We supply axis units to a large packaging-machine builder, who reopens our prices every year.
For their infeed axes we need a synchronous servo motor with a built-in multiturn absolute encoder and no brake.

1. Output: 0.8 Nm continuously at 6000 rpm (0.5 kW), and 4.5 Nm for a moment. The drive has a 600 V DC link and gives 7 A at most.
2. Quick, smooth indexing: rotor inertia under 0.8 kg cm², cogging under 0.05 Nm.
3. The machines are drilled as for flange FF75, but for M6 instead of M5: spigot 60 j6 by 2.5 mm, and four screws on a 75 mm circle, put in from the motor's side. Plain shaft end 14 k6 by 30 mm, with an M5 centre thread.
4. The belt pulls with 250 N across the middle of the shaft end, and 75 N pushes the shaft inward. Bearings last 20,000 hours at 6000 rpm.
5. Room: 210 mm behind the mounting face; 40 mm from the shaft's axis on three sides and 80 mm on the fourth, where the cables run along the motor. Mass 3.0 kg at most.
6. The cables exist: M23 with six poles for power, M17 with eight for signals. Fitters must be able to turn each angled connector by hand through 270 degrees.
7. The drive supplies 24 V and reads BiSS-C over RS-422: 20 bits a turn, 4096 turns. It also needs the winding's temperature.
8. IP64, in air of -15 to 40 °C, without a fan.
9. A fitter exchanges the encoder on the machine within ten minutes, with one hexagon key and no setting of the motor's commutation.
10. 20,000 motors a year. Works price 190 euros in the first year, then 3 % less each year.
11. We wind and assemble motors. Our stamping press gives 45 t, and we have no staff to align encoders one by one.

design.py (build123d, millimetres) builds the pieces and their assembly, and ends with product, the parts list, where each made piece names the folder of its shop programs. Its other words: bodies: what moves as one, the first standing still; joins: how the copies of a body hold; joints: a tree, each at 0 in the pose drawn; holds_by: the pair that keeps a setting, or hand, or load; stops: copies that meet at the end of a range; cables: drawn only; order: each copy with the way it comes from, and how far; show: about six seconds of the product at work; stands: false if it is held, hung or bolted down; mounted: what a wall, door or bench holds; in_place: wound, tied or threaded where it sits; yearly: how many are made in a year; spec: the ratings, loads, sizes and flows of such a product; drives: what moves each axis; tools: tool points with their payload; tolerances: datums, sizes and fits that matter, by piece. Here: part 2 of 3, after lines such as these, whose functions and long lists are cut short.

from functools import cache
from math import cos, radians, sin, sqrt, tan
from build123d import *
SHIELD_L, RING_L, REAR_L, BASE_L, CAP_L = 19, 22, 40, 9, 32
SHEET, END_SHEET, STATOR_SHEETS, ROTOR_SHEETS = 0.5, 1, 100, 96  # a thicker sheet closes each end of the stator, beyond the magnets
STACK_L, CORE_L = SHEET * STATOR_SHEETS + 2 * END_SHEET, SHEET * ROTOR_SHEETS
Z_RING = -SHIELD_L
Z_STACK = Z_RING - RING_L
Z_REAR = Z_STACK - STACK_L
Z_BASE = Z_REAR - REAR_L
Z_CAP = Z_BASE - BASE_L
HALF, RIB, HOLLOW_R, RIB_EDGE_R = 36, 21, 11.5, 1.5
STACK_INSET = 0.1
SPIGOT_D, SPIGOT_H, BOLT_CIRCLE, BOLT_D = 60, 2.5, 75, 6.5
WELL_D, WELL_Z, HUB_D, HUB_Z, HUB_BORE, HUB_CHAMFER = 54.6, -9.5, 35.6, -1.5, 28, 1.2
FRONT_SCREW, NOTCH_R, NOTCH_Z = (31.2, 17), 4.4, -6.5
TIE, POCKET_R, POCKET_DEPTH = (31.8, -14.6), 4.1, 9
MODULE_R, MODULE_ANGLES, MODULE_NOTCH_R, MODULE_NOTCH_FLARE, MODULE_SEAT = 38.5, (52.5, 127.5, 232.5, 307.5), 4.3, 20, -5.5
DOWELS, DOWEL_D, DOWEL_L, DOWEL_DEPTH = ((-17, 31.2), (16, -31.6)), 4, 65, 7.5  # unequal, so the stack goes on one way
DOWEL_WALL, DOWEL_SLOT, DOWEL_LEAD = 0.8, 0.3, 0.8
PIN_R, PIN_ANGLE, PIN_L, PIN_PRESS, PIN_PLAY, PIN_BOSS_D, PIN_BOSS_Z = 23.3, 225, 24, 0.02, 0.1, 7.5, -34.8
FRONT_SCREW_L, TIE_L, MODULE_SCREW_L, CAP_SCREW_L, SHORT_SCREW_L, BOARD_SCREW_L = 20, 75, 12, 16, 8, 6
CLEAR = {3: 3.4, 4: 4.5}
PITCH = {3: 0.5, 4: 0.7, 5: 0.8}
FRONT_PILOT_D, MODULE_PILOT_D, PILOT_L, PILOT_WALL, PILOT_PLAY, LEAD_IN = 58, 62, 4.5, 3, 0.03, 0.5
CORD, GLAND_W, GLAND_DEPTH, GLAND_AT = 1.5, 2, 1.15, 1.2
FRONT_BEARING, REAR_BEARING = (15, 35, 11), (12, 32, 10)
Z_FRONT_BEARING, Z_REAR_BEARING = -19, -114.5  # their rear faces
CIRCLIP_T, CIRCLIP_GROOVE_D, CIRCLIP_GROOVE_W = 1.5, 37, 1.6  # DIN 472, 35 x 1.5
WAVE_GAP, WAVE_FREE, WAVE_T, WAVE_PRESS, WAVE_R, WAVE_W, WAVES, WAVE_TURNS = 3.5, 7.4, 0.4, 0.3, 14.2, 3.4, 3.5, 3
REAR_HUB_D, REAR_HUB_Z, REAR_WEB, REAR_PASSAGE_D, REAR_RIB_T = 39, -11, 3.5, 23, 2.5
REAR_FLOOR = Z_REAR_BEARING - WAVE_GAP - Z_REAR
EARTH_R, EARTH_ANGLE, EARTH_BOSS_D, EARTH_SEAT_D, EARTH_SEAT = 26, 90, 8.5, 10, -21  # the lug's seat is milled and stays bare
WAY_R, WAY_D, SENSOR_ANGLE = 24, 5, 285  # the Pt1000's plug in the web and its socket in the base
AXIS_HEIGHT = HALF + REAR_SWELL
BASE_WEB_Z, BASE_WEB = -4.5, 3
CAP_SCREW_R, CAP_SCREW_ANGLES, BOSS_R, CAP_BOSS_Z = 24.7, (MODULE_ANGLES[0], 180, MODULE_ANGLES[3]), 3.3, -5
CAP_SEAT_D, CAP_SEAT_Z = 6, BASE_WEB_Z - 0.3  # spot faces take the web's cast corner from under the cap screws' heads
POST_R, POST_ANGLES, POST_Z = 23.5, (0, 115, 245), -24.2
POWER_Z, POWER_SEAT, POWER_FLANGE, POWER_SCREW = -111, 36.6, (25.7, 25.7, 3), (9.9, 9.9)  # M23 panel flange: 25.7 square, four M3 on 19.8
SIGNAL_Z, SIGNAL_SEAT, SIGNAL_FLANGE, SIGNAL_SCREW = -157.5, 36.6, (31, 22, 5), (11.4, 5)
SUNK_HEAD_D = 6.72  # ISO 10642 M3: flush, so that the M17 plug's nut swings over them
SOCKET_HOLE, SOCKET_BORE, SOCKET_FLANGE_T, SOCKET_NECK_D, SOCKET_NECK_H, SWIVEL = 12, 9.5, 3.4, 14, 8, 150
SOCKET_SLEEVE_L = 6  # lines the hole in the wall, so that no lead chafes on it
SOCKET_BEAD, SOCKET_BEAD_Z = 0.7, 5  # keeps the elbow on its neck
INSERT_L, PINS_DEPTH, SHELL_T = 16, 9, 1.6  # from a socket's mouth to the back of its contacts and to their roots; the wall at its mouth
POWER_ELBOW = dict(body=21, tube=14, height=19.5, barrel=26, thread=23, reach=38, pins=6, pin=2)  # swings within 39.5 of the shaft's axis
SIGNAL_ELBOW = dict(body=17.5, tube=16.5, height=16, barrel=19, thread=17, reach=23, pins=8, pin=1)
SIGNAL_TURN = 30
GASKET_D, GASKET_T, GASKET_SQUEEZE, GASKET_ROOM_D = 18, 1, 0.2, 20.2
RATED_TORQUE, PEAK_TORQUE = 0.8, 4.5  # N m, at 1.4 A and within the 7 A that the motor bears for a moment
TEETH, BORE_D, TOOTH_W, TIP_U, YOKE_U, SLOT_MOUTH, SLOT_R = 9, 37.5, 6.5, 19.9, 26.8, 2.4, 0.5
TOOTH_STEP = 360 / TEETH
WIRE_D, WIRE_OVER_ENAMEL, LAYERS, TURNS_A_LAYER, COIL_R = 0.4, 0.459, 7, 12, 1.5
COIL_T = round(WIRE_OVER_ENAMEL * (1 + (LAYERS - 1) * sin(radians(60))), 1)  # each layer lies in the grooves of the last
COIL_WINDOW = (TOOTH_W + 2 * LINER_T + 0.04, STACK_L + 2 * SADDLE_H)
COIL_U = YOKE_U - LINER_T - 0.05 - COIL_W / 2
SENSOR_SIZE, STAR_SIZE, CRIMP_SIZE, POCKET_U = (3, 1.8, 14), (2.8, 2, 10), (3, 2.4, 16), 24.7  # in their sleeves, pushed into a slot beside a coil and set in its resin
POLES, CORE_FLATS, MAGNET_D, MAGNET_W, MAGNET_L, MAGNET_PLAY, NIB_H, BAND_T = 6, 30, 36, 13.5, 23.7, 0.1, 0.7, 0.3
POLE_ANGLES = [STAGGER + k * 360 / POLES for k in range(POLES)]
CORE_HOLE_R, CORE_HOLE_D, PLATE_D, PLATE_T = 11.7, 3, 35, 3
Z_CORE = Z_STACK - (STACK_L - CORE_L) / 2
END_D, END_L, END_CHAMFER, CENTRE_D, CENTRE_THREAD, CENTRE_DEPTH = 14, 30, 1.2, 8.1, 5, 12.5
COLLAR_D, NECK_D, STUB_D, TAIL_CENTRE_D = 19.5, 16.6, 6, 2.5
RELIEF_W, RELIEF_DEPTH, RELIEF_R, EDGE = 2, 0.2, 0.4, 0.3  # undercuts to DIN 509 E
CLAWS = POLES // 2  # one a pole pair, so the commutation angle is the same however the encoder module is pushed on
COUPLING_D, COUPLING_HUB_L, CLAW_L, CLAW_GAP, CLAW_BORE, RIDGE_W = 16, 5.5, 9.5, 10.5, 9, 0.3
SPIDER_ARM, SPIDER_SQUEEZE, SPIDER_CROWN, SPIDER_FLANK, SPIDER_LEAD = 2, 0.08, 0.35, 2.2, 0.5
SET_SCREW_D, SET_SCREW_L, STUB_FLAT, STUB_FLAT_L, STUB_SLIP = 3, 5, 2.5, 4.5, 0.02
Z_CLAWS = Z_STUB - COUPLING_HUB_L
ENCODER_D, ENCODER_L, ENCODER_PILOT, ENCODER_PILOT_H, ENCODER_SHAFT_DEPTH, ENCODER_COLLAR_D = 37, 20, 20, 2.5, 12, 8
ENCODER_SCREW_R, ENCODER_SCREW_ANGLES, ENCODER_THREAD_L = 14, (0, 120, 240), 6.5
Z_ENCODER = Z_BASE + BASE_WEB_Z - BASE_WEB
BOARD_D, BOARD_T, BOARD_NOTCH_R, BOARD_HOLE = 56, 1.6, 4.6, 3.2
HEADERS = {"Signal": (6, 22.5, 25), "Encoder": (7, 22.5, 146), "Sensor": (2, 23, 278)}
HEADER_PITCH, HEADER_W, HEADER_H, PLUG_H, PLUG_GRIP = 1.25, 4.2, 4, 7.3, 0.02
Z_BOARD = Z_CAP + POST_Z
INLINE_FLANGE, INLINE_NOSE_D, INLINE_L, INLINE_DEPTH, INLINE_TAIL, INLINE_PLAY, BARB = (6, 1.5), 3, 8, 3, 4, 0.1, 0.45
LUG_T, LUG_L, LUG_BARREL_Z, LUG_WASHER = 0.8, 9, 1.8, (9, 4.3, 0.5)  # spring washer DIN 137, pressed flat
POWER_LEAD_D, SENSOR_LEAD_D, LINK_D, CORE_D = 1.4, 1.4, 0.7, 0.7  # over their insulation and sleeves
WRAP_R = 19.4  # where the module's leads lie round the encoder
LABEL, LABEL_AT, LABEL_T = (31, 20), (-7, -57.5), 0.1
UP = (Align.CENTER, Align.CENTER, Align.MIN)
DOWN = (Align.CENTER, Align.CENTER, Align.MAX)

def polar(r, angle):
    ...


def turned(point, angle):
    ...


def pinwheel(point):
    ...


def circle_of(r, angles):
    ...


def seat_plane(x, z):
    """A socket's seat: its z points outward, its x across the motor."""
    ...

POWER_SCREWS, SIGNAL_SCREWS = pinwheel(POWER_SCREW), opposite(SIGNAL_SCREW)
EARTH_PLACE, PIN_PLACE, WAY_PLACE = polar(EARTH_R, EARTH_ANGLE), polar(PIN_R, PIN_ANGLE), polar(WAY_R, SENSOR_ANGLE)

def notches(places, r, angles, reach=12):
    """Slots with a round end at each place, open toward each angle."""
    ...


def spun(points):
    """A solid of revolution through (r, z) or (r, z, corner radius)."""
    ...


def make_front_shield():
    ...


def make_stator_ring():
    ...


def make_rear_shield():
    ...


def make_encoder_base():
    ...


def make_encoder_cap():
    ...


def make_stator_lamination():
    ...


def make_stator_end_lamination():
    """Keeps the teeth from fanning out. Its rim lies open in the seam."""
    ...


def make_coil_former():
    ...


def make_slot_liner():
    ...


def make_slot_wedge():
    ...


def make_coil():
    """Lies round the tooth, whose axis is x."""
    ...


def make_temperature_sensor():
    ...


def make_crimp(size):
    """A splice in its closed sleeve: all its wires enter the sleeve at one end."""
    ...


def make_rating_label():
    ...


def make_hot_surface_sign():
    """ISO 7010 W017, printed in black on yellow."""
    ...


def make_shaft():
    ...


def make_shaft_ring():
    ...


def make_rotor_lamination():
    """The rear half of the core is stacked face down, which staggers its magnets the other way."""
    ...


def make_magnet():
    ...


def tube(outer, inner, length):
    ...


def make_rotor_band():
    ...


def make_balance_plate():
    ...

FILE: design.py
def make_coupling_hub():
    with BuildPart() as hub:
        with BuildSketch():
            Circle(COUPLING_D / 2)
            Circle(STUB_D / 2, mode=Mode.SUBTRACT)
        extrude(amount=-COUPLING_HUB_L)
        chamfer(hub.faces().sort_by(Axis.Z)[0].inner_wires()[0].edges(), EDGE)
        add(pointed_claws())
        with Locations(Plane.YZ.shift_origin((0, 0, -COUPLING_HUB_L / 2))):
            Cylinder(SET_SCREW_D / 2, COUPLING_D, align=UP, mode=Mode.SUBTRACT)
    return hub.part


def arms(width):
    with BuildSketch() as star:
        with PolarLocations(COUPLING_D / 2, 2 * CLAWS):
            Rectangle(COUPLING_D, width)
    return star.sketch


def claws():
    """Every second sector of the ring between the spider's arms."""
    with BuildSketch() as sectors:
        with PolarLocations(0, CLAWS):
            Polygon((0, 0), *circle_of(COUPLING_D, (0, 180 / CLAWS)), align=None)
        add(arms(SPIDER_ARM), mode=Mode.SUBTRACT)
        Circle(COUPLING_D / 2, mode=Mode.INTERSECT)
        Circle(CLAW_BORE / 2, mode=Mode.SUBTRACT)
    return sectors.sketch


def ridge(height, foot):
    """A roof along +x with 45 degree slopes, from z = foot up to its narrow top."""
    w = RIDGE_W / 2 + height - foot
    with BuildPart() as roof:
        with BuildSketch(Plane.YZ):
            Polygon((-w, foot), (w, foot), (RIDGE_W / 2, height), (-RIDGE_W / 2, height), align=None)
        extrude(amount=COUPLING_D)
    return roof.part


def pointed_claws():
    with BuildPart() as claw:
        extrude(claws().faces().sort_by(Axis.X)[-1], amount=CLAW_L, dir=(0, 0, 1))
        add(ridge(CLAW_L, 0), rotation=(0, 0, 90 / CLAWS), mode=Mode.INTERSECT)
    with BuildPart() as every:
        with PolarLocations(0, CLAWS):
            add(claw.part)
    return every.part


def make_coupling_spider():
    """Only the crown of each arm is squeezed between the claws: no backlash, and about 10 N to push the module on. The boss keeps the arms midway."""
    inner, outer, arm = CLAW_BORE / 2 - 0.2, COUPLING_D / 2 - 0.2, SPIDER_ARM / 2 + SPIDER_SQUEEZE
    waist, top = arm - SPIDER_CROWN, SPIDER_FLANK / 2 + arm - RIDGE_W / 2
    with BuildPart() as spider:
        with BuildPart(mode=Mode.PRIVATE) as one:
            with BuildSketch():
                with BuildLine():
                    for side in (1, -1):
                        ThreePointArc((inner, side * waist), ((inner + outer) / 2, side * arm), (outer, side * waist))
                    Line((outer, waist), (outer, -waist))
                    Polyline((inner, waist), (inner - 1, waist), (inner - 1, -waist), (inner, -waist))
                make_face()
            extrude(amount=top)
            add(ridge(top, 0), mode=Mode.INTERSECT)
        with PolarLocations(0, 2 * CLAWS):
            add(one.part)
        add(spun([(2, 0), (inner, 0), (inner - 0.1, CLAW_L / 2 - SPIDER_LEAD), (inner - 0.1 - SPIDER_LEAD, CLAW_L / 2), (2.1, CLAW_L / 2)]))
        mirror(about=Plane.XY)
    return spider.part


# ======== Interface board and gaskets
def board_outline():
    with BuildSketch() as outline:
        Circle(BOARD_D / 2)
        add(notches(circle_of(CAP_SCREW_R, CAP_SCREW_ANGLES), BOARD_NOTCH_R, CAP_SCREW_ANGLES), mode=Mode.SUBTRACT)
    return outline.sketch


def make_interface_board():
    with BuildPart() as board:
        extrude(board_outline(), amount=BOARD_T)
        with Locations(*circle_of(POST_R, POST_ANGLES)):
            Hole(BOARD_HOLE / 2)
    return board.part


def make_socket_gasket():
    return tube(GASKET_D, SOCKET_HOLE, GASKET_T)


# ======== Bought parts
def make_screw(d, length):
    """ISO 4762."""
    head, key = {3: (5.5, 2.5), 4: (7, 3)}[d]
    with BuildPart() as screw:
        add(spun([(0, d), (head / 2 - 0.1 * d, d), (head / 2, 0.9 * d), (head / 2, 0), (d / 2, 0), (d / 2, 0.12 * d - length), (0.38 * d, -length), (0, -length)]))
        with BuildSketch(Plane.XY.offset(d)):
            RegularPolygon(key / 2, 6, major_radius=False)
        extrude(amount=-0.55 * d, mode=Mode.SUBTRACT)
    return screw.part


def make_sunk_screw(d, length):
    """ISO 10642."""
    head = SUNK_HEAD_D / 2
    with BuildPart() as screw:
        add(spun([(0, 0), (head, 0), (d / 2, d / 2 - head), (d / 2, 0.1 * d - length), (0.4 * d, -length), (0, -length)]))
        with BuildSketch():
            RegularPolygon(d / 3, 6, major_radius=False)
        extrude(amount=-0.44 * d, mode=Mode.SUBTRACT)
    return screw.part


def make_dowel():
    """As fitted; free, it is 4.4 to 4.6 across."""
    r, bore = DOWEL_D / 2, DOWEL_D / 2 - DOWEL_WALL
    with BuildPart() as dowel:
        add(spun([(bore, 0), (r - 0.4, 0), (r, DOWEL_LEAD), (r, DOWEL_L - DOWEL_LEAD), (r - 0.4, DOWEL_L), (bore, DOWEL_L)]))
        Box(DOWEL_D, DOWEL_SLOT, DOWEL_L, align=(Align.MIN, Align.CENTER, Align.MIN), mode=Mode.SUBTRACT)
    return dowel.part


def make_module_pin():
    r = DOWEL_D / 2
    return spun([(0, 0), (r - 0.4, 0), (r, 0.4), (r, PIN_L - 0.4), (r - 0.4, PIN_L), (0, PIN_L)])


def bearing_split(size):
    return size[0] + 0.32 * (size[1] - size[0])


def raceway(r, width):
    """Where the balls run in the inner ring."""
    return [(r, width / 2 - 2), (r - 0.6, width / 2 - 1), (r - 0.6, width / 2 + 1), (r, width / 2 + 2)]


def make_inner_ring(size):
    bore, r, width = size[0] / 2, bearing_split(size) / 2, size[2]
    return spun([(bore, 0), (r, 0), *raceway(r, width), (r, width), (bore, width)])


def make_outer_ring(size):
    """With its balls and both seals."""
    inner, outer, width = bearing_split(size) / 2 + 0.05, size[1] / 2, size[2]
    land = outer - 0.16 * (size[1] - size[0])
    return spun([(inner, 0.3), (land, 0.3), (land, 0), (outer, 0), (outer, width), (land, width), (land, width - 0.3), (inner, width - 0.3), *raceway(inner, width)[::-1]])


def make_circlip():
    with BuildPart() as clip:
        with BuildSketch():
            Circle(CIRCLIP_GROOVE_D / 2)
            with Locations((0.8, 0)):
                Circle(CIRCLIP_GROOVE_D / 2 - 2.6, mode=Mode.SUBTRACT)
            with Locations(*circle_of(15.4, (-20, 20))):
                Circle(2.4)
                Circle(1.25, mode=Mode.SUBTRACT)
            with Locations((CIRCLIP_GROOVE_D / 2, 0)):
                Rectangle(10, 7, mode=Mode.SUBTRACT)
        extrude(amount=CIRCLIP_T)
    return clip.part


def make_wave_washer():
    """One flat wire in three turns, crest on crest. As fitted; free, it stands WAVE_FREE high."""
    halves, layer, count = round(2 * WAVES), WAVE_T + 0.05, 6
    rise = (WAVE_GAP + WAVE_PRESS - WAVE_T - (WAVE_TURNS - 1) * layer) / WAVE_TURNS
    crests = [WAVE_T / 2 + k // halves * (rise + layer) + k % 2 * rise for k in range(WAVE_TURNS * halves)]
    with BuildPart() as washer:
        for half, (low, high) in enumerate(zip(crests, crests[1:])):
            for k in range(half > 0, count + 1):
                angle, z = 360 * (half + k / count) / halves, low + (high - low) * (1 - cos(radians(180 * k / count))) / 2
                with BuildSketch(Plane(origin=(*polar(WAVE_R, angle), z), x_dir=(*polar(1, angle), 0), z_dir=(*polar(1, angle - 90), 0))):
                    Rectangle(WAVE_W, WAVE_T)
        loft()
    return washer.part


def o_ring_bore(pilot):
    return round(pilot - 2 * GLAND_DEPTH - 0.7)


def make_o_ring(pilot):
    """As it lies stretched on the groove's root."""
    with BuildPart() as ring:
        Torus(pilot / 2 - GLAND_DEPTH + CORD / 2 - 0.17, CORD / 2)
    return ring.part


def make_encoder():
    """Mounting face at z = 0; disc, optics and turn counter stay undrawn."""
    pilot, r, bore, floor = ENCODER_PILOT / 2 - 0.01, ENCODER_D / 2, ENCODER_COLLAR_D / 2 + 0.05, -ENCODER_SHAFT_DEPTH - 0.2
    with BuildPart() as body:
        add(spun([(bore, ENCODER_PILOT_H), (pilot - EDGE, ENCODER_PILOT_H), (pilot, ENCODER_PILOT_H - EDGE), (pilot, 0), (r, 0), (r, -7), (r - 0.4, -7),
                  (r - 0.4, -ENCODER_L, 1.5), (0, -ENCODER_L), (0, floor), (bore, floor)]))
        with PolarLocations(ENCODER_SCREW_R, len(ENCODER_SCREW_ANGLES)):
            Cylinder(1.5, ENCODER_THREAD_L, align=DOWN, mode=Mode.SUBTRACT)
    return body.part


def make_encoder_shaft():
    """The coupling's hub stops on its shoulder."""
    tip, r, collar = Z_CLAWS - CLAW_GAP - Z_ENCODER, (STUB_D - STUB_SLIP) / 2, ENCODER_COLLAR_D / 2
    with BuildPart() as shaft:
        add(spun([(0, tip), (r - EDGE, tip), (r, tip - EDGE), (r, tip - COUPLING_HUB_L), (collar, tip - COUPLING_HUB_L), (collar, -ENCODER_SHAFT_DEPTH), (0, -ENCODER_SHAFT_DEPTH)]))
        with Locations((STUB_FLAT + r, 0, tip)):
            Box(2 * r, 2 * r, STUB_FLAT_L, align=DOWN, mode=Mode.SUBTRACT)
    return shaft.part


def make_set_screw():
    """ISO 4026."""
    r = SET_SCREW_D / 2
    with BuildPart() as screw:
        add(spun([(0, 0), (r, 0), (r, 0.36 - SET_SCREW_L), (r - 0.36, -SET_SCREW_L), (0, -SET_SCREW_L)]))
        with BuildSketch():
            RegularPolygon(r / 2, 6, major_radius=False)
        extrude(amount=-r, mode=Mode.SUBTRACT)
    return screw.part


def stop_lug(angle):
    """One of the two lugs that end a socket's swivel."""
    with BuildSketch(Plane.XY.offset(SOCKET_NECK_H)) as lug:
        Polygon((0, 0), *circle_of(SOCKET_NECK_D, (angle - (180 - SWIVEL) / 2, angle + (180 - SWIVEL) / 2)), align=None)
        Circle(SOCKET_NECK_D / 2 + (0.5 if angle > 180 else 0), mode=Mode.INTERSECT)
        Circle(SOCKET_BORE / 2 + 0.5, mode=Mode.SUBTRACT)
    return lug.sketch


def make_socket_flange(plate, screws, sunk=False):
    with BuildPart() as flange:
        with BuildSketch():
            RectangleRounded(*plate)
            with Locations(*screws):
                Circle(CLEAR[3] / 2, mode=Mode.SUBTRACT)
        extrude(amount=SOCKET_FLANGE_T)
        if sunk:
            with Locations(*[(*p, SOCKET_FLANGE_T) for p in screws]):
                Cone(0, SUNK_HEAD_D / 2, SUNK_HEAD_D / 2, align=DOWN, mode=Mode.SUBTRACT)
        Cylinder(GASKET_ROOM_D / 2, GASKET_T - GASKET_SQUEEZE, align=UP, mode=Mode.SUBTRACT)
        with Locations((0, 0, -SOCKET_SLEEVE_L)):
            Cylinder(SOCKET_HOLE / 2 - 0.15, SOCKET_SLEEVE_L + GASKET_T, align=UP)
        with Locations((0, 0, SOCKET_FLANGE_T)):
            Cylinder(SOCKET_NECK_D / 2, SOCKET_NECK_H - SOCKET_FLANGE_T, align=UP)
        with Locations((0, 0, SOCKET_BEAD_Z)):
            Cylinder(SOCKET_NECK_D / 2 + SOCKET_BEAD, 1.2, align=UP)
        extrude(stop_lug(90), amount=1.5)
        Hole(SOCKET_BORE / 2)
    return flange.part


def mouth_plane(height):
    return Plane(origin=(0, 0, height), x_dir=(1, 0, 0), z_dir=(0, 1, 0))


def contacts(thread, pins, pin):
    """The pins and the key beside them."""
    with BuildSketch() as face:
        with PolarLocations(thread / 4, pins):
            Circle(pin / 2)
        with Locations((0, 1.8 - thread / 2)):
            Rectangle(1.6, 1.6)
    return face.sketch


def make_socket_elbow(body, tube, height, barrel, thread, reach, pins, pin, wired=False):
    """Mouth toward +y: a threaded shell. A wired one comes with its keyed insert and leads; the other has a seat and a groove for its insert."""
    along, bore = mouth_plane(height), thread / 2 - SHELL_T
    groove = [(bore, reach - 3.4), (bore + BARB, reach - 3.4), (bore + BARB, reach - 5.6), (bore, reach - 5.6)]
    inside = [(bore, reach - PINS_DEPTH), (0, reach - PINS_DEPTH)] if wired else [*groove, (bore, reach - INSERT_L), (0, reach - INSERT_L)]
    with BuildPart() as elbow:
        with Locations((0, 0, SOCKET_FLANGE_T)):
            Cylinder(body / 2, height + body / 2 - SOCKET_FLANGE_T, align=UP)
        fillet(elbow.edges().sort_by(Axis.Z)[-1], 3)
        with Locations(along.location):
            add(spun([(0, 0), (tube / 2, 0), (tube / 2, reach - 22), (barrel / 2, reach - 20), (barrel / 2, reach - 11), (thread / 2, reach - 11),
                      (thread / 2, reach - 0.6), (thread / 2 - 0.6, reach), (bore, reach), *inside]))
            Cylinder(SOCKET_BORE / 2 + 1, reach - INSERT_L, align=UP, mode=Mode.SUBTRACT)
        if wired:
            extrude(along.offset(reach - PINS_DEPTH) * contacts(thread, pins, pin), amount=PINS_DEPTH - 2)
        Cylinder(SOCKET_NECK_D / 2 + 0.03, SOCKET_NECK_H + 1.6, align=UP, mode=Mode.SUBTRACT)
        with Locations((0, 0, SOCKET_BEAD_Z - 0.03)):
            Cylinder(SOCKET_NECK_D / 2 + SOCKET_BEAD + 0.03, 1.26, align=UP, mode=Mode.SUBTRACT)
        Cylinder(SOCKET_BORE / 2 + 1.3, height + SOCKET_BORE / 2 + 1.3, align=UP, mode=Mode.SUBTRACT)
        extrude(stop_lug(270).moved(Pos(0, 0, 0.1)), amount=1.6)
    return elbow.part


def make_power_insert(height, thread, reach, pins, pin, **_):
    """Takes the leads' crimped pins outside the elbow, and then snaps into its mouth."""
    r = thread / 2 - SHELL_T - 0.02
    with BuildPart() as insert:
        with Locations(mouth_plane(height).offset(reach).location):
            add(spun([(0, -INSERT_L), (r - LEAD_IN, -INSERT_L), (r, LEAD_IN - INSERT_L), (r, -5.5), (r + BARB, -3.5), (r, -3.5), (r, -1), (r - 0.8, -1), (r - 0.8, -PINS_DEPTH), (0, -PINS_DEPTH)]))
        extrude(mouth_plane(height).offset(reach - PINS_DEPTH) * contacts(thread - 1.6, pins, pin), amount=PINS_DEPTH - 2)
    return insert.part


def make_earth_lug():
    """Ring terminal to DIN 46234, its barrel along +x."""
    with BuildPart() as lug:
        with BuildSketch():
            Circle(4)
            Rectangle(LUG_L, 3.4, align=(Align.MIN, Align.CENTER))
            Circle(2.15, mode=Mode.SUBTRACT)
        extrude(amount=LUG_T)
        with BuildSketch(Plane.YZ.offset(LUG_L)):
            with Locations((0, LUG_BARREL_Z)):
                Circle(1.6)
        extrude(amount=-4)
    return lug.part


def header_length(pins):
    return (pins - 1) * HEADER_PITCH + 4.5


def plug_section(pins, play=0.0):
    with BuildSketch() as section:
        Rectangle(header_length(pins) - 1.6 + 2 * play, HEADER_W - 1.6 + 2 * play)
        with Locations((0, HEADER_W / 2 - 0.8)):
            Rectangle(1.5 + 2 * play, 0.8 + 2 * play)  # key
    return section.sketch


def make_header(pins):
    with BuildPart() as header:
        Box(header_length(pins), HEADER_W, HEADER_H, align=UP)
        extrude(plug_section(pins).moved(Pos(0, 0, 1)), amount=HEADER_H, mode=Mode.SUBTRACT)
    return header.part


def make_plug(pins):
    with BuildPart() as plug:
        extrude(plug_section(pins, PLUG_GRIP), amount=PLUG_H - 1)
    return plug.part


def snap_body(web):
    """(r, z) of a flange on z = 0, a neck that floats in the web's hole, and the barb behind the web."""
    r, (flange, t) = WAY_D / 2 - INLINE_PLAY, INLINE_FLANGE
    return [(flange / 2, t), (flange / 2, 0), (r, 0), (r, -web - 0.1), (r + BARB, -web - 0.1), (r, -web - 2)]


def make_inline_socket():
    """Snaps into the base's web; its funnel finds the plug's nose."""
    r, bore, t = WAY_D / 2 - INLINE_PLAY, INLINE_NOSE_D / 2, INLINE_FLANGE[1]
    return spun([(0, -INLINE_DEPTH - 2.5), (bore, -INLINE_DEPTH - 2.5), (bore, t - 1), (bore + 1, t), *snap_body(BASE_WEB), (r, LEAD_IN - INLINE_L), (r - LEAD_IN, -INLINE_L), (0, -INLINE_L)])


def make_inline_plug():
    """Snaps into the rear shield's web and stands rigid across the coupling's room, so that no lead lies there. It mates as the module goes on."""
    r, nose, t = WAY_D / 2 - INLINE_PLAY, INLINE_NOSE_D / 2 + PLUG_GRIP, INLINE_FLANGE[1]
    web = Z_BASE + BASE_WEB_Z - Z_REAR - REAR_FLOOR
    shoulder, tip = web + t + 1, web - INLINE_DEPTH
    return spun([(0, INLINE_TAIL), (r, INLINE_TAIL), (r, t), *snap_body(REAR_WEB), (r, shoulder + 1), (nose, shoulder), (nose, tip + LEAD_IN), (nose - LEAD_IN, tip),
                 (nose - 0.7, tip), (nose - 0.7, shoulder + 1), (r - 0.8, shoulder + 2), (r - 0.8, 0), (0, 0)])


# ======== The motor on its side: shaft along +x, sockets toward +y
MOTOR = Plane(origin=(0, 0, AXIS_HEIGHT), x_dir=(0, 1, 0), z_dir=(1, 0, 0)).location


def at(z, place=(0, 0), turn=0, flip=False):
    return MOTOR * Pos(*place, z) * Rot(0, 0, turn) * Rot(180 if flip else 0, 0, 0)


def on_tooth(k, u, v, z):
    return at(z, turned((u, v), k * TOOTH_STEP), k * TOOTH_STEP)


def on_header(name, z):
    _, r, angle = HEADERS[name]
    return at(Z_BOARD + BOARD_T + z, polar(r, angle), angle + 90)


POWER_AT, SIGNAL_AT = MOTOR * seat_plane(POWER_SEAT, POWER_Z).location, MOTOR * seat_plane(SIGNAL_SEAT, SIGNAL_Z).location * Rot(0, 0, 180)
SIGNAL_ELBOW_AT = SIGNAL_AT * Rot(0, 0, SIGNAL_TURN)
Z_MIDDLE = Z_STACK - STACK_L / 2
Z_END_TURNS = Z_MIDDLE - COIL_WINDOW[1] / 2 - COIL_T

EARTH_LUG_AT = at(Z_REAR + EARTH_SEAT, EARTH_PLACE, EARTH_ANGLE - 110)
Z_BASE_WEB = Z_BASE + BASE_WEB_Z
Z_GLAND = GLAND_AT + GLAND_W / 2
MAGNET_PLACES = [(Z_MIDDLE + row * CORE_L / 4, row * a) for row in (1, -1) for a in POLE_ANGLES]  # north and south outward in turn
# U, V and W follow each other clockwise, seen from the shaft end, and so the shaft turns (IEC 60034-8)
STAR_TOOTH, SENSOR_TOOTH, PHASE_TEETH = 6, 7, (1, 0, TEETH - 1)  # no link crosses the sensor's slot
COIL_START, COIL_END = COIL_U - 2, COIL_U + 1.4  # where the wire enters and leaves the rear end turn


def in_slot(tooth, side, size):
    """Against one side of a coil, flush with the stack's rear face."""
    return on_tooth(tooth, POCKET_U, side * (COIL_WINDOW[0] / 2 + COIL_T + size[1] / 2), Z_REAR + size[2] / 2)


STAR_AT, SENSOR_AT = in_slot(STAR_TOOTH, -1, STAR_SIZE), in_slot(SENSOR_TOOTH, 1, SENSOR_SIZE)

if __name__ == "__main__":
    stator_sheet, rotor_sheet, former, liner, coil = make_stator_lamination(), make_rotor_lamination(), make_coil_former(), make_slot_liner(), make_coil()
    magnet, plate, hub, dowel, gasket = make_magnet(), make_balance_plate(), make_coupling_hub(), make_dowel(), make_socket_gasket()
    tie, front_screw, module_screw = make_screw(4, TIE_L), make_screw(4, FRONT_SCREW_L), make_screw(4, MODULE_SCREW_L)
    cap_screw, short_screw, board_screw = make_screw(3, CAP_SCREW_L), make_screw(3, SHORT_SCREW_L), make_screw(3, BOARD_SCREW_L)
    module_ring, set_screw, sunk_screw = make_o_ring(MODULE_PILOT_D), make_set_screw(), make_sunk_screw(3, SHORT_SCREW_L)
    end_sheet, wedge, crimp, label = make_stator_end_lamination(), make_slot_wedge(), make_crimp(CRIMP_SIZE), make_rating_label()
    assembly = Compound(children=[
        at(0) * make_front_shield(),  # Front shield-1
        at(Z_STACK) * make_stator_ring(),  # Stator ring-1
        *[at(Z_REAR + END_SHEET + k * SHEET) * stator_sheet for k in range(STATOR_SHEETS)],  # Stator lamination
        *[at(z) * end_sheet for z in (Z_REAR, Z_STACK - END_SHEET)],  # Stator end lamination
        at(Z_REAR) * make_rear_shield(),  # Rear shield-1
        at(Z_BASE) * make_encoder_base(),  # Encoder base-1
        at(Z_CAP) * make_encoder_cap(),  # Encoder cap-1
        *[at(Z_MIDDLE - DOWEL_L / 2, p) * dowel for p in DOWELS],  # Dowel
        at(Z_REAR + PIN_BOSS_Z + DOWEL_DEPTH - PIN_L, PIN_PLACE) * make_module_pin(),  # Module pin-1
        *[at(Z_RING - POCKET_DEPTH, p) * tie for p in pinwheel(TIE)],  # Tie screw
        *[at(NOTCH_Z, p) * front_screw for p in pinwheel(FRONT_SCREW)],  # Front screw, thread lock
        *[at(Z_BASE + MODULE_SEAT, p, flip=True) * module_screw for p in circle_of(MODULE_R, MODULE_ANGLES)],  # Module screw, thread lock
        at(Z_STACK) * former,  # Coil former-1
        at(Z_REAR, flip=True) * former,  # Coil former-2
        *[on_tooth(k + 0.5, 0, 0, Z_MIDDLE) * liner for k in range(TEETH)],  # Slot liner
        *[on_tooth(k + 0.5, 0, 0, Z_MIDDLE) * wedge for k in range(TEETH)],  # Slot wedge
        *[on_tooth(k, COIL_U, 0, Z_MIDDLE) * coil for k in range(TEETH)],  # Stator coil
        SENSOR_AT * make_temperature_sensor(),  # Temperature sensor-1
        STAR_AT * make_crimp(STAR_SIZE),  # Star crimp-1
        *[in_slot(tooth, 1, CRIMP_SIZE) * crimp for tooth in PHASE_TEETH],  # Phase crimp
        at(0) * make_shaft(),  # Shaft-1
        at(Z_FRONT_BEARING + FRONT_BEARING[2]) * make_shaft_ring(),  # Shaft ring-1
        *[at(Z_CORE - (k + 0.5) * SHEET, flip=2 * k >= ROTOR_SHEETS) * Pos(0, 0, -SHEET / 2) * rotor_sheet for k in range(ROTOR_SHEETS)],  # Rotor lamination
        *[at(z) * plate for z in (Z_CORE, Z_CORE - CORE_L - PLATE_T)],  # Balance plate
        *[at(z, polar(CORE_FLATS / 2, a), a) * magnet for z, a in MAGNET_PLACES],  # Rotor magnet
        at(Z_CORE - CORE_L) * make_rotor_band(),  # Rotor band-1
        at(Z_FRONT_BEARING) * make_inner_ring(FRONT_BEARING),  # Front bearing inner-1
        at(Z_FRONT_BEARING) * make_outer_ring(FRONT_BEARING),  # Front bearing outer-1
        at(Z_FRONT_BEARING - CIRCLIP_T) * make_circlip(),  # Circlip-1
        at(Z_REAR_BEARING) * make_inner_ring(REAR_BEARING),  # Rear bearing inner-1
        at(Z_REAR_BEARING) * make_outer_ring(REAR_BEARING),  # Rear bearing outer-1
        at(Z_REAR_BEARING - WAVE_GAP) * make_wave_washer(),  # Wave washer-1
        at(Z_CLAWS, flip=True) * hub,  # Coupling hub-1
        at(Z_CLAWS - CLAW_GAP) * hub,  # Coupling hub-2
        at(Z_CLAWS - CLAW_GAP / 2) * make_coupling_spider(),  # Coupling spider-1
        at(Z_ENCODER) * make_encoder(),  # Encoder-1
        at(Z_ENCODER) * make_encoder_shaft(),  # Encoder shaft-1
        *[MOTOR * seat_plane(STUB_FLAT + SET_SCREW_L, z).location * set_screw for z in (Z_CLAWS + COUPLING_HUB_L / 2, Z_CLAWS - CLAW_GAP - COUPLING_HUB_L / 2)],  # Set screw, thread lock
        *[at(Z_BASE_WEB, p) * short_screw for p in circle_of(ENCODER_SCREW_R, ENCODER_SCREW_ANGLES)],  # Encoder screw, thread lock
        *[at(Z_BASE + CAP_SEAT_Z, p) * cap_screw for p in circle_of(CAP_SCREW_R, CAP_SCREW_ANGLES)],  # Cap screw, thread lock
        at(Z_RING - Z_GLAND) * make_o_ring(FRONT_PILOT_D),  # Front O-ring-1
        *[at(z) * module_ring for z in (Z_BASE + Z_GLAND, Z_CAP - Z_GLAND)],  # Module O-ring
        at(Z_BOARD) * make_interface_board(),  # Interface board-1
        *[at(Z_BOARD + BOARD_T, p) * board_screw for p in circle_of(POST_R, POST_ANGLES)],  # Board screw, thread lock
        on_header("Signal", 0) * make_header(HEADERS["Signal"][0]),  # Signal header-1
        on_header("Signal", 1) * make_plug(HEADERS["Signal"][0]),  # Signal plug-1
        on_header("Encoder", 0) * make_header(HEADERS["Encoder"][0]),  # Encoder header-1
        on_header("Encoder", 1) * make_plug(HEADERS["Encoder"][0]),  # Encoder plug-1
        on_header("Sensor", 0) * make_header(HEADERS["Sensor"][0]),  # Sensor header-1
        on_header("Sensor", 1) * make_plug(HEADERS["Sensor"][0]),  # Sensor plug-1
        at(Z_BASE_WEB, WAY_PLACE) * make_inline_socket(),  # Inline socket-1
        at(Z_REAR + REAR_FLOOR, WAY_PLACE) * make_inline_plug(),  # Inline plug-1
        EARTH_LUG_AT * make_earth_lug(),  # Earth lug-1
        EARTH_LUG_AT * Pos(0, 0, LUG_T) * tube(*LUG_WASHER),  # Earth spring washer-1
        EARTH_LUG_AT * Pos(0, 0, LUG_T + LUG_WASHER[2]) * make_screw(4, SHORT_SCREW_L),  # Earth screw-1
        POWER_AT * make_socket_flange(POWER_FLANGE, POWER_SCREWS),  # Power socket flange-1
        POWER_AT * make_socket_elbow(**POWER_ELBOW),  # Power socket elbow-1
        POWER_AT * make_power_insert(**POWER_ELBOW),  # Power socket insert-1
        SIGNAL_AT * make_socket_flange(SIGNAL_FLANGE, SIGNAL_SCREWS, sunk=True),  # Signal socket flange-1
        SIGNAL_ELBOW_AT * make_socket_elbow(**SIGNAL_ELBOW, wired=True),  # Signal socket elbow-1
        *[seat * Pos(0, 0, -GASKET_SQUEEZE / 2) * gasket for seat in (POWER_AT, SIGNAL_AT)],  # Socket gasket
        *[POWER_AT * Pos(*p, SOCKET_FLANGE_T) * short_screw for p in POWER_SCREWS],  # Socket screw, thread lock
        *[SIGNAL_AT * Pos(*p, SOCKET_FLANGE_T) * sunk_screw for p in SIGNAL_SCREWS],  # Signal socket screw, thread lock
        Pos(LABEL_AT[1], LABEL_AT[0], AXIS_HEIGHT + HALF - STACK_INSET) * label,  # Rating label-1
        MOTOR * seat_plane(HALF - STACK_INSET, Z_MIDDLE).location * Rot(0, 0, 90) * label,  # Rating label-2
        at(Z_CAP - CAP_L, turn=180, flip=True) * make_hot_surface_sign(),  # Hot-surface sign-1
    ])


def world(place, x=0, y=0, z=0):
    return [round(v, 2) for v in (place * Pos(x, y, z)).position]


def spot(r, angle, z):
    return world(MOTOR, *polar(r, angle), z)


def lead(d, colour, points, last_body="stator"):
    """A smooth run through the points."""
    steps = [(Vector(b) - Vector(a)).normalized() for a, b in zip(points, points[1:])]
    ways = [steps[0], *((a + b).normalized() for a, b in zip(steps, steps[1:])), steps[-1]]
    bodies = ["stator"] * len(steps) + [last_body]
    return {"d": d, "finish": f"{colour} rubber", "through": [[b, p, [round(v, 3) for v in w]] for b, p, w in zip(bodies, points, ways)]}


def on_coil(tooth, u):
    return world(on_tooth(tooth, u, 0, Z_END_TURNS))


def through_socket(seat, turn, elbow, x, y):
    """From inside the wall to the back of a socket's insert."""
    bent, top, insert = seat * Rot(0, 0, turn), elbow["height"] - y, elbow["reach"] - INSERT_L
    bend = min(elbow["body"] / 3, insert - 2)
    level = [y + bend, insert] if insert > 2 * bend else [insert]
    corner = world(seat * Rot(0, 0, turn / 2), x, y + 0.3 * bend, top - 0.3 * bend)
    return [world(seat, x, y, -7), world(seat, x, y, 2), world(seat, x, y, top - 2 * bend), world(seat, x, y, top - bend), corner, *(world(bent, x, along, top) for along in level)]


def mouth(seat, size, u=0, v=0, out=0):
    """A point at the open end of a sleeve in a slot."""
    return world(seat, u, v, -size[2] / 2 - out)


def power_leads():
    """Phases U, V, W from their crimps and earth from its lug, 0.5 mm2. Each lies in a loop in the lead room: 30 mm of it
    draws out of the elbow's mouth to be clipped into the insert, and takes up the elbow's twist."""
    starts = [[mouth(in_slot(tooth, 1, CRIMP_SIZE), CRIMP_SIZE, 0.7, 0.3, out) for out in (0, 6)] for tooth in PHASE_TEETH]
    starts.append([world(EARTH_LUG_AT, LUG_L + out, 0, LUG_BARREL_Z) for out in (0, 1)])
    loops = {"brown": ([(26, 45, 6), (24.5, 30, 4.5), (23, 8, 6), (23, -27, 5.5), (23, -35, -0.5), (23, -26, -5.5), (25.5, -7, -4.5)], (-1.4, -2.4)),
             "black": ([(25.5, 4, 6), (26, -15, 6), (26, -32, 6), (26.5, -40, 1.5), (25.5, -36, -4), (25, -19, -5.5)], (-2.6, -0.5)),
             "grey": ([(27.5, -10, 5.5), (27, 5, 5), (27.5, 28, 6), (28, 37, 1.5), (26, 34, -4.5), (25, 20, -6)], (2.4, -1)),
             "#8fb31d": ([(25, 54, 0.5), (23, 41, 5.5), (21, 5, 6), (21, -25, 5.5), (22, -32, 0.5), (21.5, -24, -5), (22.5, -10, -6)], (0.6, -2.8))}
    return [lead(POWER_LEAD_D, colour, [*start, *(spot(r, angle, POWER_Z + z) for r, angle, z in loop), *through_socket(POWER_AT, 0, POWER_ELBOW, *place)], "power elbow")
            for start, (colour, (loop, place)) in zip(starts, loops.items())]


def coil_links():
    """Sleeved wires: from each phase's crimp to its first coil, from each coil's end to the start of the next, and from the last into the star crimp."""
    runs = []
    for first, r, z in zip(PHASE_TEETH, (22.9, 21.5, 24.3), (4, 2.4, 4)):
        crimp = in_slot(first, 1, CRIMP_SIZE)
        runs.append([mouth(crimp, CRIMP_SIZE, -0.7), mouth(crimp, CRIMP_SIZE, -1.2, 0, 5), world(on_tooth(first, COIL_START + 1, 4.5, Z_END_TURNS - 0.7)), on_coil(first, COIL_START)])
        for tooth in (first, first + 3):
            runs.append([on_coil(tooth, COIL_END), *(spot(r, (tooth + k) * TOOTH_STEP, Z_END_TURNS - z) for k in (0.4, 0.95, 1.5, 2.05, 2.6)), on_coil(tooth + 3, COIL_START)])
    for side, u, way in ((-1, -0.8, (-0.75,)), (0, 0, (-0.22,)), (1, 0.8, (0.7, 0.2, -0.2))):
        arch = [spot(COIL_END + max(u, 0), (STAR_TOOTH + k) * TOOTH_STEP, Z_END_TURNS - 0.8 - u * side / 2) for k in way]
        runs.append([on_coil(STAR_TOOTH + side, COIL_END), *arch, *(mouth(STAR_AT, STAR_SIZE, u, 0, out) for out in (5, 0))])
    return [lead(LINK_D, "#d9c98a", run) for run in runs]


def wrap(start, end, z, r=WRAP_R):
    """Round the encoder, from one angle to another."""
    steps = round((end - start) / 25)
    return [spot(r, start + (end - start) * k / steps, z) for k in range(steps + 1)]


def sensor_leads():
    """The Pt1000's sleeved leads run straight to the inline plug. From its socket, 130 mm of lead lie once round the encoder on their way to the board."""
    leads, plug, top = [], on_header("Sensor", PLUG_H), Z_BASE_WEB - INLINE_L
    for side, colour in ((1, "white"), (-1, "red")):
        u, tail = side * (SENSOR_LEAD_D / 2 + 0.05), Z_REAR + REAR_FLOOR + INLINE_TAIL
        leads.append(lead(SENSOR_LEAD_D, colour, [*(mouth(SENSOR_AT, SENSOR_SIZE, u, 0, out) for out in (0, 4, 8)), *(spot(WAY_R + u, SENSOR_ANGLE, tail + out) for out in (2, 0))]))
        x, rise, angle = side * HEADER_PITCH / 2, 2.9 - 0.4 * side, HEADERS["Sensor"][2]
        z = Z_BOARD + BOARD_T + PLUG_H + rise
        bend = [world(plug, x, 0, 0), world(plug, x + 1.1, 0.3, rise - 1), world(plug, x + 3.8, 1.5, rise)]
        climb = [spot(r + side * apart, SENSOR_ANGLE + a, level) for r, apart, a, level in ((21, 0, -45, z), (23.5, 0.4, -18, z + 1.5), (WAY_R, 0.5, -3, top - 3), (WAY_R, 0.5, 0, top))]
        leads.append(lead(CORE_D, colour, [*bend, *wrap(angle + 28, SENSOR_ANGLE + 290, z), *climb]))
    return leads


def pin_places(name):
    pins = HEADERS[name][0]
    return [(k - (pins - 1) / 2) * HEADER_PITCH for k in range(pins)]


def encoder_leads():
    """Screen, clock pair, data pair, 0 V, 5 V: 120 mm from the plug round to the encoder's side, so that the cap lies open beside the base for plugging."""
    plug, angle, leads = on_header("Encoder", PLUG_H), HEADERS["Encoder"][2], []
    for x, colour in zip(pin_places("Encoder"), ("grey", "yellow", "green", "white", "blue", "black", "red")):
        rise = 6.4 - 0.65 * x
        z, way = Z_BOARD + BOARD_T + PLUG_H + rise, [(21, 294), (23, 308), (21.5, 318), (ENCODER_D / 2 - 0.4, 320)]
        bend = [world(plug, x, 0, 0), world(plug, x + 0.1, 0, rise - 2.8), world(plug, x + 1, 0.3, rise - 0.95), world(plug, x + 3, 1.1, rise)]
        leads.append(lead(CORE_D, colour, [*bend, *wrap(angle + 29, angle + 275, z), *(spot(out, angle + a, z) for out, a in way)]))
    return leads


def signal_leads():
    """From the plug to the signal socket: 24 V, 0 V and both data pairs."""
    plug, leads = on_header("Signal", PLUG_H), []
    for k, (x, colour) in enumerate(zip(pin_places("Signal"), ("red", "black", "yellow", "green", "blue", "white"))):
        u, v = polar(1.6, 60 * k)
        arch = [world(plug, x, 0, 0), world(plug, x, 0, 2), spot(22, 19 + 2 * x, SIGNAL_Z + 7.5 + x / 2), spot(22, 7 + x, SIGNAL_Z + 7.5 + x / 2), world(SIGNAL_AT, u, v - 2.5, -12)]
        leads.append(lead(CORE_D, colour, [*arch, *through_socket(SIGNAL_AT, SIGNAL_TURN, SIGNAL_ELBOW, u, v)], "signal elbow"))
    return leads


def names(piece, count):
    return [f"{piece}-{k + 1}" for k in range(count)]


def put(copies, way, travel):
    return {"put": [copies] if isinstance(copies, str) else copies, "from": way, "travel": travel}


def made(folder, material, finish, **more):
    return {"folder": folder, "material": material, "finish": finish, **more}


def bought(name, material, finish, grams, **more):
    return {"bought": name, "material": material, "finish": finish, "grams": grams, **more}


def screw(d, length):
    return {"bought": f"ISO4762 M{d}x{length}", "finish": "blackened steel"}


def face_band(x, z, band=0.05):
    return {"at": [x, 0, z], "place": band}


def bore_band(d, z, place=(0, 0), position=0.05):
    return {"at": [*place, z], "d": d, "size": "H7", "position": position}


def pilot_bands(d, z, way):
    """Both lands of a pilot, and the root of its O-ring groove."""
    lands = (GLAND_AT / 2, (GLAND_AT + GLAND_W + PILOT_L - LEAD_IN) / 2)
    return [*({"at": [(d - PILOT_PLAY) / 2, 0, z + way * along], "size": "js7", "position": 0.03} for along in lands),
            {"at": [d / 2 - GLAND_DEPTH, 0, z + way * Z_GLAND], "size": "js9", "ra": 1.6}]


GENERAL = "ISO 2768-mK"
PAINT = "#18212b paint"  # anthracite, RAL 7016
FRONT, REAR, OUT = [1, 0, 0], [-1, 0, 0], [0, 1, 0]
STATOR_STACK = ["Stator end lamination-1", *names("Stator lamination", STATOR_SHEETS), "Stator end lamination-2"]
ROTOR_STACK = names("Rotor lamination", ROTOR_SHEETS)
MAGNETS, COILS, LINERS = names("Rotor magnet", 2 * POLES), names("Stator coil", TEETH), names("Slot liner", TEETH)
WEDGES, PHASE_CRIMPS = names("Slot wedge", TEETH), names("Phase crimp", len(PHASE_TEETH))
# The winding's wire has 0.13 mm2, and three of them fill the star's splice with 0.38. A phase's wire is stripped and crimped in a barrel of its own,
# so that the strands of the 0.5 mm2 lead can't leave it loose; it runs back beside the splice, inside the sleeve
SLEEVED = "in a closed glass-silicone sleeve for 180 C"
STAR_CRIMP = f"miniature serrated magnet-wire pigtail splice for 0.05 to 0.43 mm2 (100 to 850 circular mils), which cuts through the enamel, {SLEEVED}"
PHASE_CRIMP = f"butt splice with two crimp barrels, each for 0.12 to 0.6 mm2 (AWG 26 to 20), {SLEEVED}"
ENCODER = "absolute multiturn encoder, optical, 20 bit a turn, 4096 turns, 5 V 0.1 A, 37 mm, shaft 6 for 20 N axial and 40 N radial, to 115 C"
POWER_SOCKET = f"angled rotatable power socket M23, size 1, {POWER_ELBOW['reach']} mm from swivel axis to mouth, 6 pins, 630 V 28 A, IP67"
SIGNAL_SOCKET = "angled rotatable signal socket M17, 8 pins, 63 V 3.6 A, IP67"
SWIVELS = {"Power": [-SWIVEL, SWIVEL], "Signal": [-SWIVEL - SIGNAL_TURN, SWIVEL - SIGNAL_TURN]}

product = {
    "name": "Synchronous servo motor, 72 mm flange, with multiturn absolute encoder",
    "yearly": 20000,
    # The paint goes over the assembled motor, the stack's rim with it; it is listed with each piece that shows it
    "pieces": {
        "Front shield": made("front_shield", "aluminium A380", PAINT, inside="aluminium"),
        "Stator ring": made("stator_ring", "aluminium A380", PAINT),
        "Rear shield": made("rear_shield", "aluminium A380", PAINT),
        "Encoder base": made("encoder_base", "aluminium A380", PAINT),
        "Encoder cap": made("encoder_cap", "aluminium A380", PAINT),
        "Stator lamination": made("stator_lamination", "electrical steel M400-50A", PAINT),
        "Stator end lamination": made("stator_end_lamination", "electrical steel M400-50A", PAINT),  # M800-100A, listed as the nearest grade
        "Rotor lamination": made("rotor_lamination", "electrical steel M400-50A", "steel"),
        "Coil former": made("coil_former", "PPS-GF40", "black plastic"),
        "Slot liner": made("slot_liner", "PET", "white plastic"),
        "Slot wedge": made("slot_wedge", "PET", "white plastic"),  # a class F polyester profile
        "Shaft": made("shaft", "steel C45", "steel", threads=[{"male": False, "d": CENTRE_THREAD, "pitch": PITCH[CENTRE_THREAD], "from": [0, 0, END_L], "to": [0, 0, END_L - CENTRE_DEPTH]}]),
        "Shaft ring": made("shaft_ring", "alloy steel 42CrMo4", "steel"),
        "Balance plate": made("balance_plate", "aluminium 5052-H32", "aluminium"),  # drilled to balance each rotor; these holes differ and aren't drawn
        "Coupling hub": made("coupling_hub", "sintered steel", "steel"),
        "Coupling spider": made("coupling_spider", "TPU", "red plastic"),  # 92 Shore A, a grade for 120 C
        "Interface board": made("interface_board", "FR4", "green plastic"),
        "Socket gasket": made("socket_gasket", "rubber FKM", "black rubber"),
        "Rating label": made("rating_label", "PET", "#1b252f plastic"),
        "Stator coil": bought(f"enamelled copper wire {WIRE_D}, grade 2, class 200, {LAYERS * TURNS_A_LAYER} turns wound on the tooth", "copper", "copper", 13.4),
        "Rotor magnet": bought(f"NdFeB magnet N38SH for 150 C, loaf {MAGNET_W} x 3 x {MAGNET_L}, nickel plated", "steel", "nickel", 6.2),
        "Rotor band": bought("glass banding tape with epoxy resin, 0.3 thick", "glass", "#d9c98a plastic", 3),
        "Temperature sensor": bought("Pt1000 winding temperature sensor with body and both leads in a double sleeve up to the plug, reinforced insulation, tested at 4 kV", "PET", "white plastic", 0.6),
        "Star crimp": bought(STAR_CRIMP, "brass", "#d9c98a plastic", 0.2),
        "Phase crimp": bought(PHASE_CRIMP, "copper", "#d9c98a plastic", 0.3),
        "Front bearing inner": {"bought": "BEARING 6202"},
        "Front bearing outer": {"bought": "BEARING 6202"},
        "Rear bearing inner": {"bought": "BEARING 6201"},
        "Rear bearing outer": {"bought": "BEARING 6201"},
        "Circlip": bought("circlip DIN 472 35 x 1.5", "spring steel", "blackened steel", 3.4, flexible=True),
        "Wave washer": bought(f"crest-to-crest wave spring for a {REAR_BEARING[1]} mm bearing bore, {WAVE_TURNS} turns, free height {WAVE_FREE}, 120 N at {WAVE_GAP} mm", "spring steel", "blackened steel", 2.8, flexible=True),
        "Encoder": bought(ENCODER, "aluminium", "aluminium", 75, threads=[
            {"male": False, "d": 3, "pitch": PITCH[3], "from": [*p, 0], "to": [*p, -ENCODER_THREAD_L]} for p in circle_of(ENCODER_SCREW_R, ENCODER_SCREW_ANGLES)]),
        "Encoder shaft": bought(ENCODER, "stainless steel", "steel", 5),
        "Power socket flange": bought(POWER_SOCKET, "zinc", PAINT, 15),
        "Power socket elbow": bought(POWER_SOCKET, "zinc", "nickel", 57),
        "Power socket insert": bought("keyed snap-in insert for a size 1 power socket, 6 crimp pins, 630 V 28 A", "PA6", "red plastic", 8),
        "Signal socket flange": bought(SIGNAL_SOCKET, "zinc", PAINT, 12),
        "Signal socket elbow": bought(SIGNAL_SOCKET, "zinc", "nickel", 28),
        **{f"{name} header": bought(f"JST GH header, {pins} pins, upright", "PA6", "white plastic", 0.2) for name, (pins, _, _) in HEADERS.items()},
        **{f"{name} plug": bought(f"JST GH plug, {pins} pins, keyed", "PA6", "white plastic", 0.1) for name, (pins, _, _) in HEADERS.items()},
        "Inline socket": bought("blind-mate panel socket, round, 2 poles, snap-in", "PA6", "white plastic", 0.3),
        "Inline plug": bought("blind-mate panel plug, round, 2 poles, snap-in", "PA6", "black plastic", 0.6),
        "Earth lug": bought("ring terminal DIN 46234 4-1", "copper", "tin", 0.6),
        "Hot-surface sign": bought("hot-surface sign ISO 7010 W017, 25 mm, self-adhesive, for 120 C", "PET", "#f5c400 plastic", 0.04),
        "Front O-ring": {"bought": f"ORING {o_ring_bore(FRONT_PILOT_D)}x{CORD}", "material": "rubber FKM"},
        "Module O-ring": {"bought": f"ORING {o_ring_bore(MODULE_PILOT_D)}x{CORD}", "material": "rubber FKM"},
        "Dowel": bought(f"slotted spring pin ISO 8752 {DOWEL_D} x {DOWEL_L}, zinc plated", "spring steel", "zinc steel", 4),
        "Module pin": {"bought": f"ISO2338 {DOWEL_D}x{PIN_L}"},
        "Tie screw": {**screw(4, TIE_L), "finish": PAINT},
        "Front screw, thread lock": {**screw(4, FRONT_SCREW_L), "finish": "#59626b paint"},
        "Module screw, thread lock": {**screw(4, MODULE_SCREW_L), "finish": PAINT},
        "Set screw, thread lock": {"bought": f"ISO4026 M{SET_SCREW_D}x{SET_SCREW_L}"},
        "Earth screw": {**screw(4, SHORT_SCREW_L), "finish": "zinc steel"},
        "Earth spring washer": {"bought": "DIN137 M4", "finish": "zinc steel"},
        "Encoder screw, thread lock": screw(3, SHORT_SCREW_L),
        "Socket screw, thread lock": screw(3, SHORT_SCREW_L),
        "Signal socket screw, thread lock": {"bought": f"ISO10642 M3x{SHORT_SCREW_L}", "finish": "blackened steel"},
        "Cap screw, thread lock": screw(3, CAP_SCREW_L),
        "Board screw, thread lock": screw(3, BOARD_SCREW_L),
    },
    "bodies": {
        "stator": ["Front shield-1"],
        "rotor": ["Shaft-1", "Shaft ring-1", *ROTOR_STACK, *names("Balance plate", 2), *MAGNETS, "Rotor band-1", "Front bearing inner-1", "Rear bearing inner-1",
                  *names("Coupling hub", 2), "Coupling spider-1", "Encoder shaft-1", *names("Set screw, thread lock", 2)],
        "power elbow": ["Power socket elbow-1", "Power socket insert-1"],
        "signal elbow": ["Signal socket elbow-1"],
    },
    "joins": [
        *[[a, b, "glue"] for stack in (STATOR_STACK, ROTOR_STACK) for a, b in zip(stack, stack[1:])],  # bonding varnish, baked
        ["Stator ring-1", STATOR_STACK[-1], "glue"], ["Rear shield-1", STATOR_STACK[0], "glue"],  # flange sealant that sets; the ties carry the load
        *[[d, piece, "press"] for d in names("Dowel", 2) for piece in ("Rear shield-1", *STATOR_STACK, "Stator ring-1")],  # driven in before the resin: the earth path of every sheet
        ["Module pin-1", "Rear shield-1", "press"],
        ["Coil former-1", STATOR_STACK[-1], "glue"], ["Coil former-2", STATOR_STACK[0], "glue"],  # impregnating resin, as on the next three lines
        *[[liner, piece, "glue"] for pieces in (COILS, WEDGES) for liner, piece in zip(LINERS, pieces)],
        ["Temperature sensor-1", COILS[SENSOR_TOOTH], "glue"], ["Star crimp-1", COILS[STAR_TOOTH], "glue"],
        *[[crimp, COILS[tooth], "glue"] for crimp, tooth in zip(PHASE_CRIMPS, PHASE_TEETH)],
        *[[coil, former, "linked"] for coil in COILS for former in names("Coil former", 2)],
        *[[piece, "Shaft-1", "press"] for piece in (*ROTOR_STACK, *names("Balance plate", 2), "Shaft ring-1", "Front bearing inner-1", "Rear bearing inner-1")],
        ["Balance plate-1", ROTOR_STACK[0], "glue"], ["Balance plate-2", ROTOR_STACK[-1], "glue"],  # the magnets' epoxy
        *[[magnet, ROTOR_STACK[(2 * (k // POLES) + 1) * ROTOR_SHEETS // 4], "glue"] for k, magnet in enumerate(MAGNETS)],
        *[["Rotor band-1", magnet, "glue"] for magnet in MAGNETS],
        ["Front bearing outer-1", "Front shield-1", "press"], ["Circlip-1", "Front shield-1", "snap"],
        ["Coupling spider-1", "Coupling hub-1", "press"], ["Coupling spider-1", "Coupling hub-2", "press"],
        *[[f"{name} header-1", "Interface board-1", "solder"] for name in HEADERS],
        *[[f"{name} plug-1", f"{name} header-1", "press"] for name in HEADERS],  # these hold by latches of their own
        ["Inline socket-1", "Encoder base-1", "snap"], ["Inline plug-1", "Rear shield-1", "snap"], ["Power socket insert-1", "Power socket elbow-1", "snap"],
        ["Rating label-1", STATOR_STACK[round((LABEL_AT[1] - Z_REAR) / SHEET)], "glue"], ["Rating label-2", STATOR_STACK[STATOR_SHEETS // 2], "glue"],
        ["Hot-surface sign-1", "Encoder cap-1", "glue"],
    ],
    "joints": [
        {"name": "shaft", "type": "hinge", "on": "stator", "moves": "rotor", "at": world(MOTOR), "axis": FRONT},
        *[{"name": f"{name.lower()} swivel", "type": "hinge", "on": "stator", "moves": f"{name.lower()} elbow", "at": world(seat), "axis": OUT, "range": SWIVELS[name],
           "holds_by": [f"{name} socket elbow-1", f"{name} socket flange-1"]} for name, seat in (("Power", POWER_AT), ("Signal", SIGNAL_AT))],  # by the friction of their own seal
    ],
    "stops": [{"joint": f"{name.lower()} swivel", "at": end, "between": [f"{name} socket elbow-1", f"{name} socket flange-1"]} for name, ends in SWIVELS.items() for end in ends],
    "drives": [{"joint": "shaft", "by": ["Stator coil-1", "Rotor magnet-1"], "rated": RATED_TORQUE, "peak": PEAK_TORQUE, "speed": 36000, "brake": False}],
    # Rails. Power: the inverter in the cabinet, 600 V link, 1.4 A rated, 7 A peak, by the M23 socket and three 0.5 mm2 leads
    # to the phases' crimps; three coils in series a phase, in star; earth to its own screw in the rear shield, and from there
    # by the dowels to the stack and the ring. The inverter also stops the motor.
    # Signal: 24 V 0.1 A from the drive with a clock pair and a data pair, by the M17 socket to the board, which makes 5 V for the
    # encoder and 3.3 V for itself, and reads the Pt1000 through the inline plug.
    "cables": [*power_leads(), *coil_links(), *sensor_leads(), *encoder_leads(), *signal_leads()],
    # The stator is impregnated and baked as a group, with its leads. As it is lowered, earth and phase leads are led out through the wall's hole,
    # and the inline plug is drawn into the web by its nose. The leads then pass through the empty elbow and are clipped into the insert outside it.
    # Encoder and sensor are plugged to the board with the base lying beside the cap; one turn of the base lays their leads round the encoder.
    # A plug that hangs on the other half's leads is listed with the half that takes it
    "order": [
        {"group": "stator", "steps": [
            {"put": [STATOR_STACK[0]]}, *[put(sheet, FRONT, 2) for sheet in STATOR_STACK[1:]],
            put(names("Dowel", 2), FRONT, 62), put("Coil former-2", REAR, 8), put(LINERS, FRONT, 58), put("Coil former-1", FRONT, 8),
            {"put": COILS, "in_place": "wound"}, put(WEDGES, FRONT, 64), put(["Temperature sensor-1", "Star crimp-1", *PHASE_CRIMPS], REAR, 28)]},
        {"group": "front end", "steps": [
            {"put": ["Front shield-1"]}, put(["Front bearing inner-1", "Front bearing outer-1"], REAR, 18), put("Circlip-1", REAR, 8), put("Front O-ring-1", REAR, 8)]},
        {"group": "core", "steps": [{"put": [ROTOR_STACK[0]]}, *[put(sheet, REAR, 2) for sheet in ROTOR_STACK[1:]]]},
        {"group": "rotor", "steps": [
            {"put": ["Shaft-1"]}, put("Balance plate-1", REAR, 90), put("@core", REAR, 85), put("Balance plate-2", REAR, 35),
            *[put(magnet, [0, *polar(1, angle)], 8) for magnet, (_, angle) in zip(MAGNETS, MAGNET_PLACES)], {"put": ["Rotor band-1"], "in_place": "wound"},
            put(["Rear bearing inner-1", "Rear bearing outer-1"], REAR, 20), put("Coupling hub-1", REAR, 10), put("Set screw, thread lock-1", OUT, 20),
            put("@front end", FRONT, 58), put("Shaft ring-1", FRONT, 42)]},
        {"group": "board", "steps": [{"put": ["Interface board-1"]}, put([f"{name} header-1" for name in HEADERS], FRONT, 6)]},

        {"group": "cap", "steps": [
            {"put": ["Encoder cap-1"]}, put("@board", FRONT, 32), put(names("Board screw, thread lock", 3), FRONT, 32),
            put("Socket gasket-2", OUT, 5), put(["Signal socket flange-1", "Signal socket elbow-1"], OUT, 8), put(names("Signal socket screw, thread lock", len(SIGNAL_SCREWS)), OUT, 30),
            put([f"{name} plug-1" for name in HEADERS], FRONT, 25)]},
        {"group": "encoder", "steps": [{"put": ["Encoder-1", "Encoder shaft-1"]}, put("Coupling hub-2", FRONT, 12), put("Set screw, thread lock-2", OUT, 20)]},
        {"group": "encoder module", "steps": [
            {"put": ["Encoder base-1"]}, put("@encoder", REAR, 30), put(names("Encoder screw, thread lock", 3), FRONT, 16),
            put("Inline socket-1", FRONT, 18), put("Module O-ring-1", FRONT, 6), put("Module O-ring-2", REAR, 25), put("@cap", REAR, 22),
            put(names("Cap screw, thread lock", 3), FRONT, 28)]},
        {"put": ["Rear shield-1"]},
        put("Module pin-1", REAR, 12),
        put("Earth lug-1", FRONT, 25),
        put("Earth spring washer-1", FRONT, 25),
        put("Earth screw-1", FRONT, 32),
        put("Inline plug-1", FRONT, 50),
        put("@stator", FRONT, 15),
        put("Stator ring-1", FRONT, 12),
        put(names("Tie screw", 4), FRONT, 88),
        put("Socket gasket-1", OUT, 5),
        put(["Power socket flange-1", "Power socket elbow-1"], OUT, 8),
        put(names("Socket screw, thread lock", len(POWER_SCREWS)), OUT, 32),
        put("Power socket insert-1", FRONT, 18),
        put("Wave washer-1", FRONT, 105),
        put("@rotor", FRONT, 118),
        put(names("Front screw, thread lock", 4), FRONT, 32),
        put("Coupling spider-1", REAR, 14),
        put("@encoder module", REAR, 18),
        put(names("Module screw, thread lock", 4), REAR, 50),
        put("Rating label-1", [0, 0, 1], 5),
        put("Rating label-2", OUT, 5),
        put("Hot-surface sign-1", REAR, 5),
    ],
    "show": [{"move": {"power swivel": -90, "signal swivel": 90 - SIGNAL_TURN}, "seconds": 1}, {"move": {"shaft": 90}, "seconds": 0.6}, {"move": {"shaft": -90}, "seconds": 0.8},
             {"move": {"shaft": 1080}, "seconds": 2.4, "steady": True}, {"move": {"shaft": 0, "power swivel": 0, "signal swivel": 0}, "seconds": 1.4}],
    "stands": False,
    "mounted": ["Front shield-1"],
    # At their limits, sheets, dowel holes, pilot, seats and bearings take 0.3 of the running gap's 0.45
    "tolerances": {
        "Front shield": {"general": GENERAL, "datums": [[BOLT_CIRCLE / 2 - 4, 0, 0], [SPIGOT_D / 2, 0, SPIGOT_H / 2]], "features": [
            {"at": [SPIGOT_D / 2, 0, SPIGOT_H / 2], "size": [-0.007, 0.012], "ra": 1.6},  # j6
            {"at": [FRONT_BEARING[1] / 2, 0, Z_FRONT_BEARING + FRONT_BEARING[2] / 2], "size": [-0.025, 0], "position": 0.03, "ra": 0.8},  # M7
            *pilot_bands(FRONT_PILOT_D, Z_RING, -1), face_band(HALF - 2, Z_RING, 0.03),
            face_band(HUB_BORE / 2 + 2, Z_FRONT_BEARING + FRONT_BEARING[2], 0.03),  # shoulder and groove leave bearing and circlip 0.04 to 0.34
            face_band(CIRCLIP_GROOVE_D / 2 - 0.5, Z_FRONT_BEARING - CIRCLIP_GROOVE_W, 0.03)]},
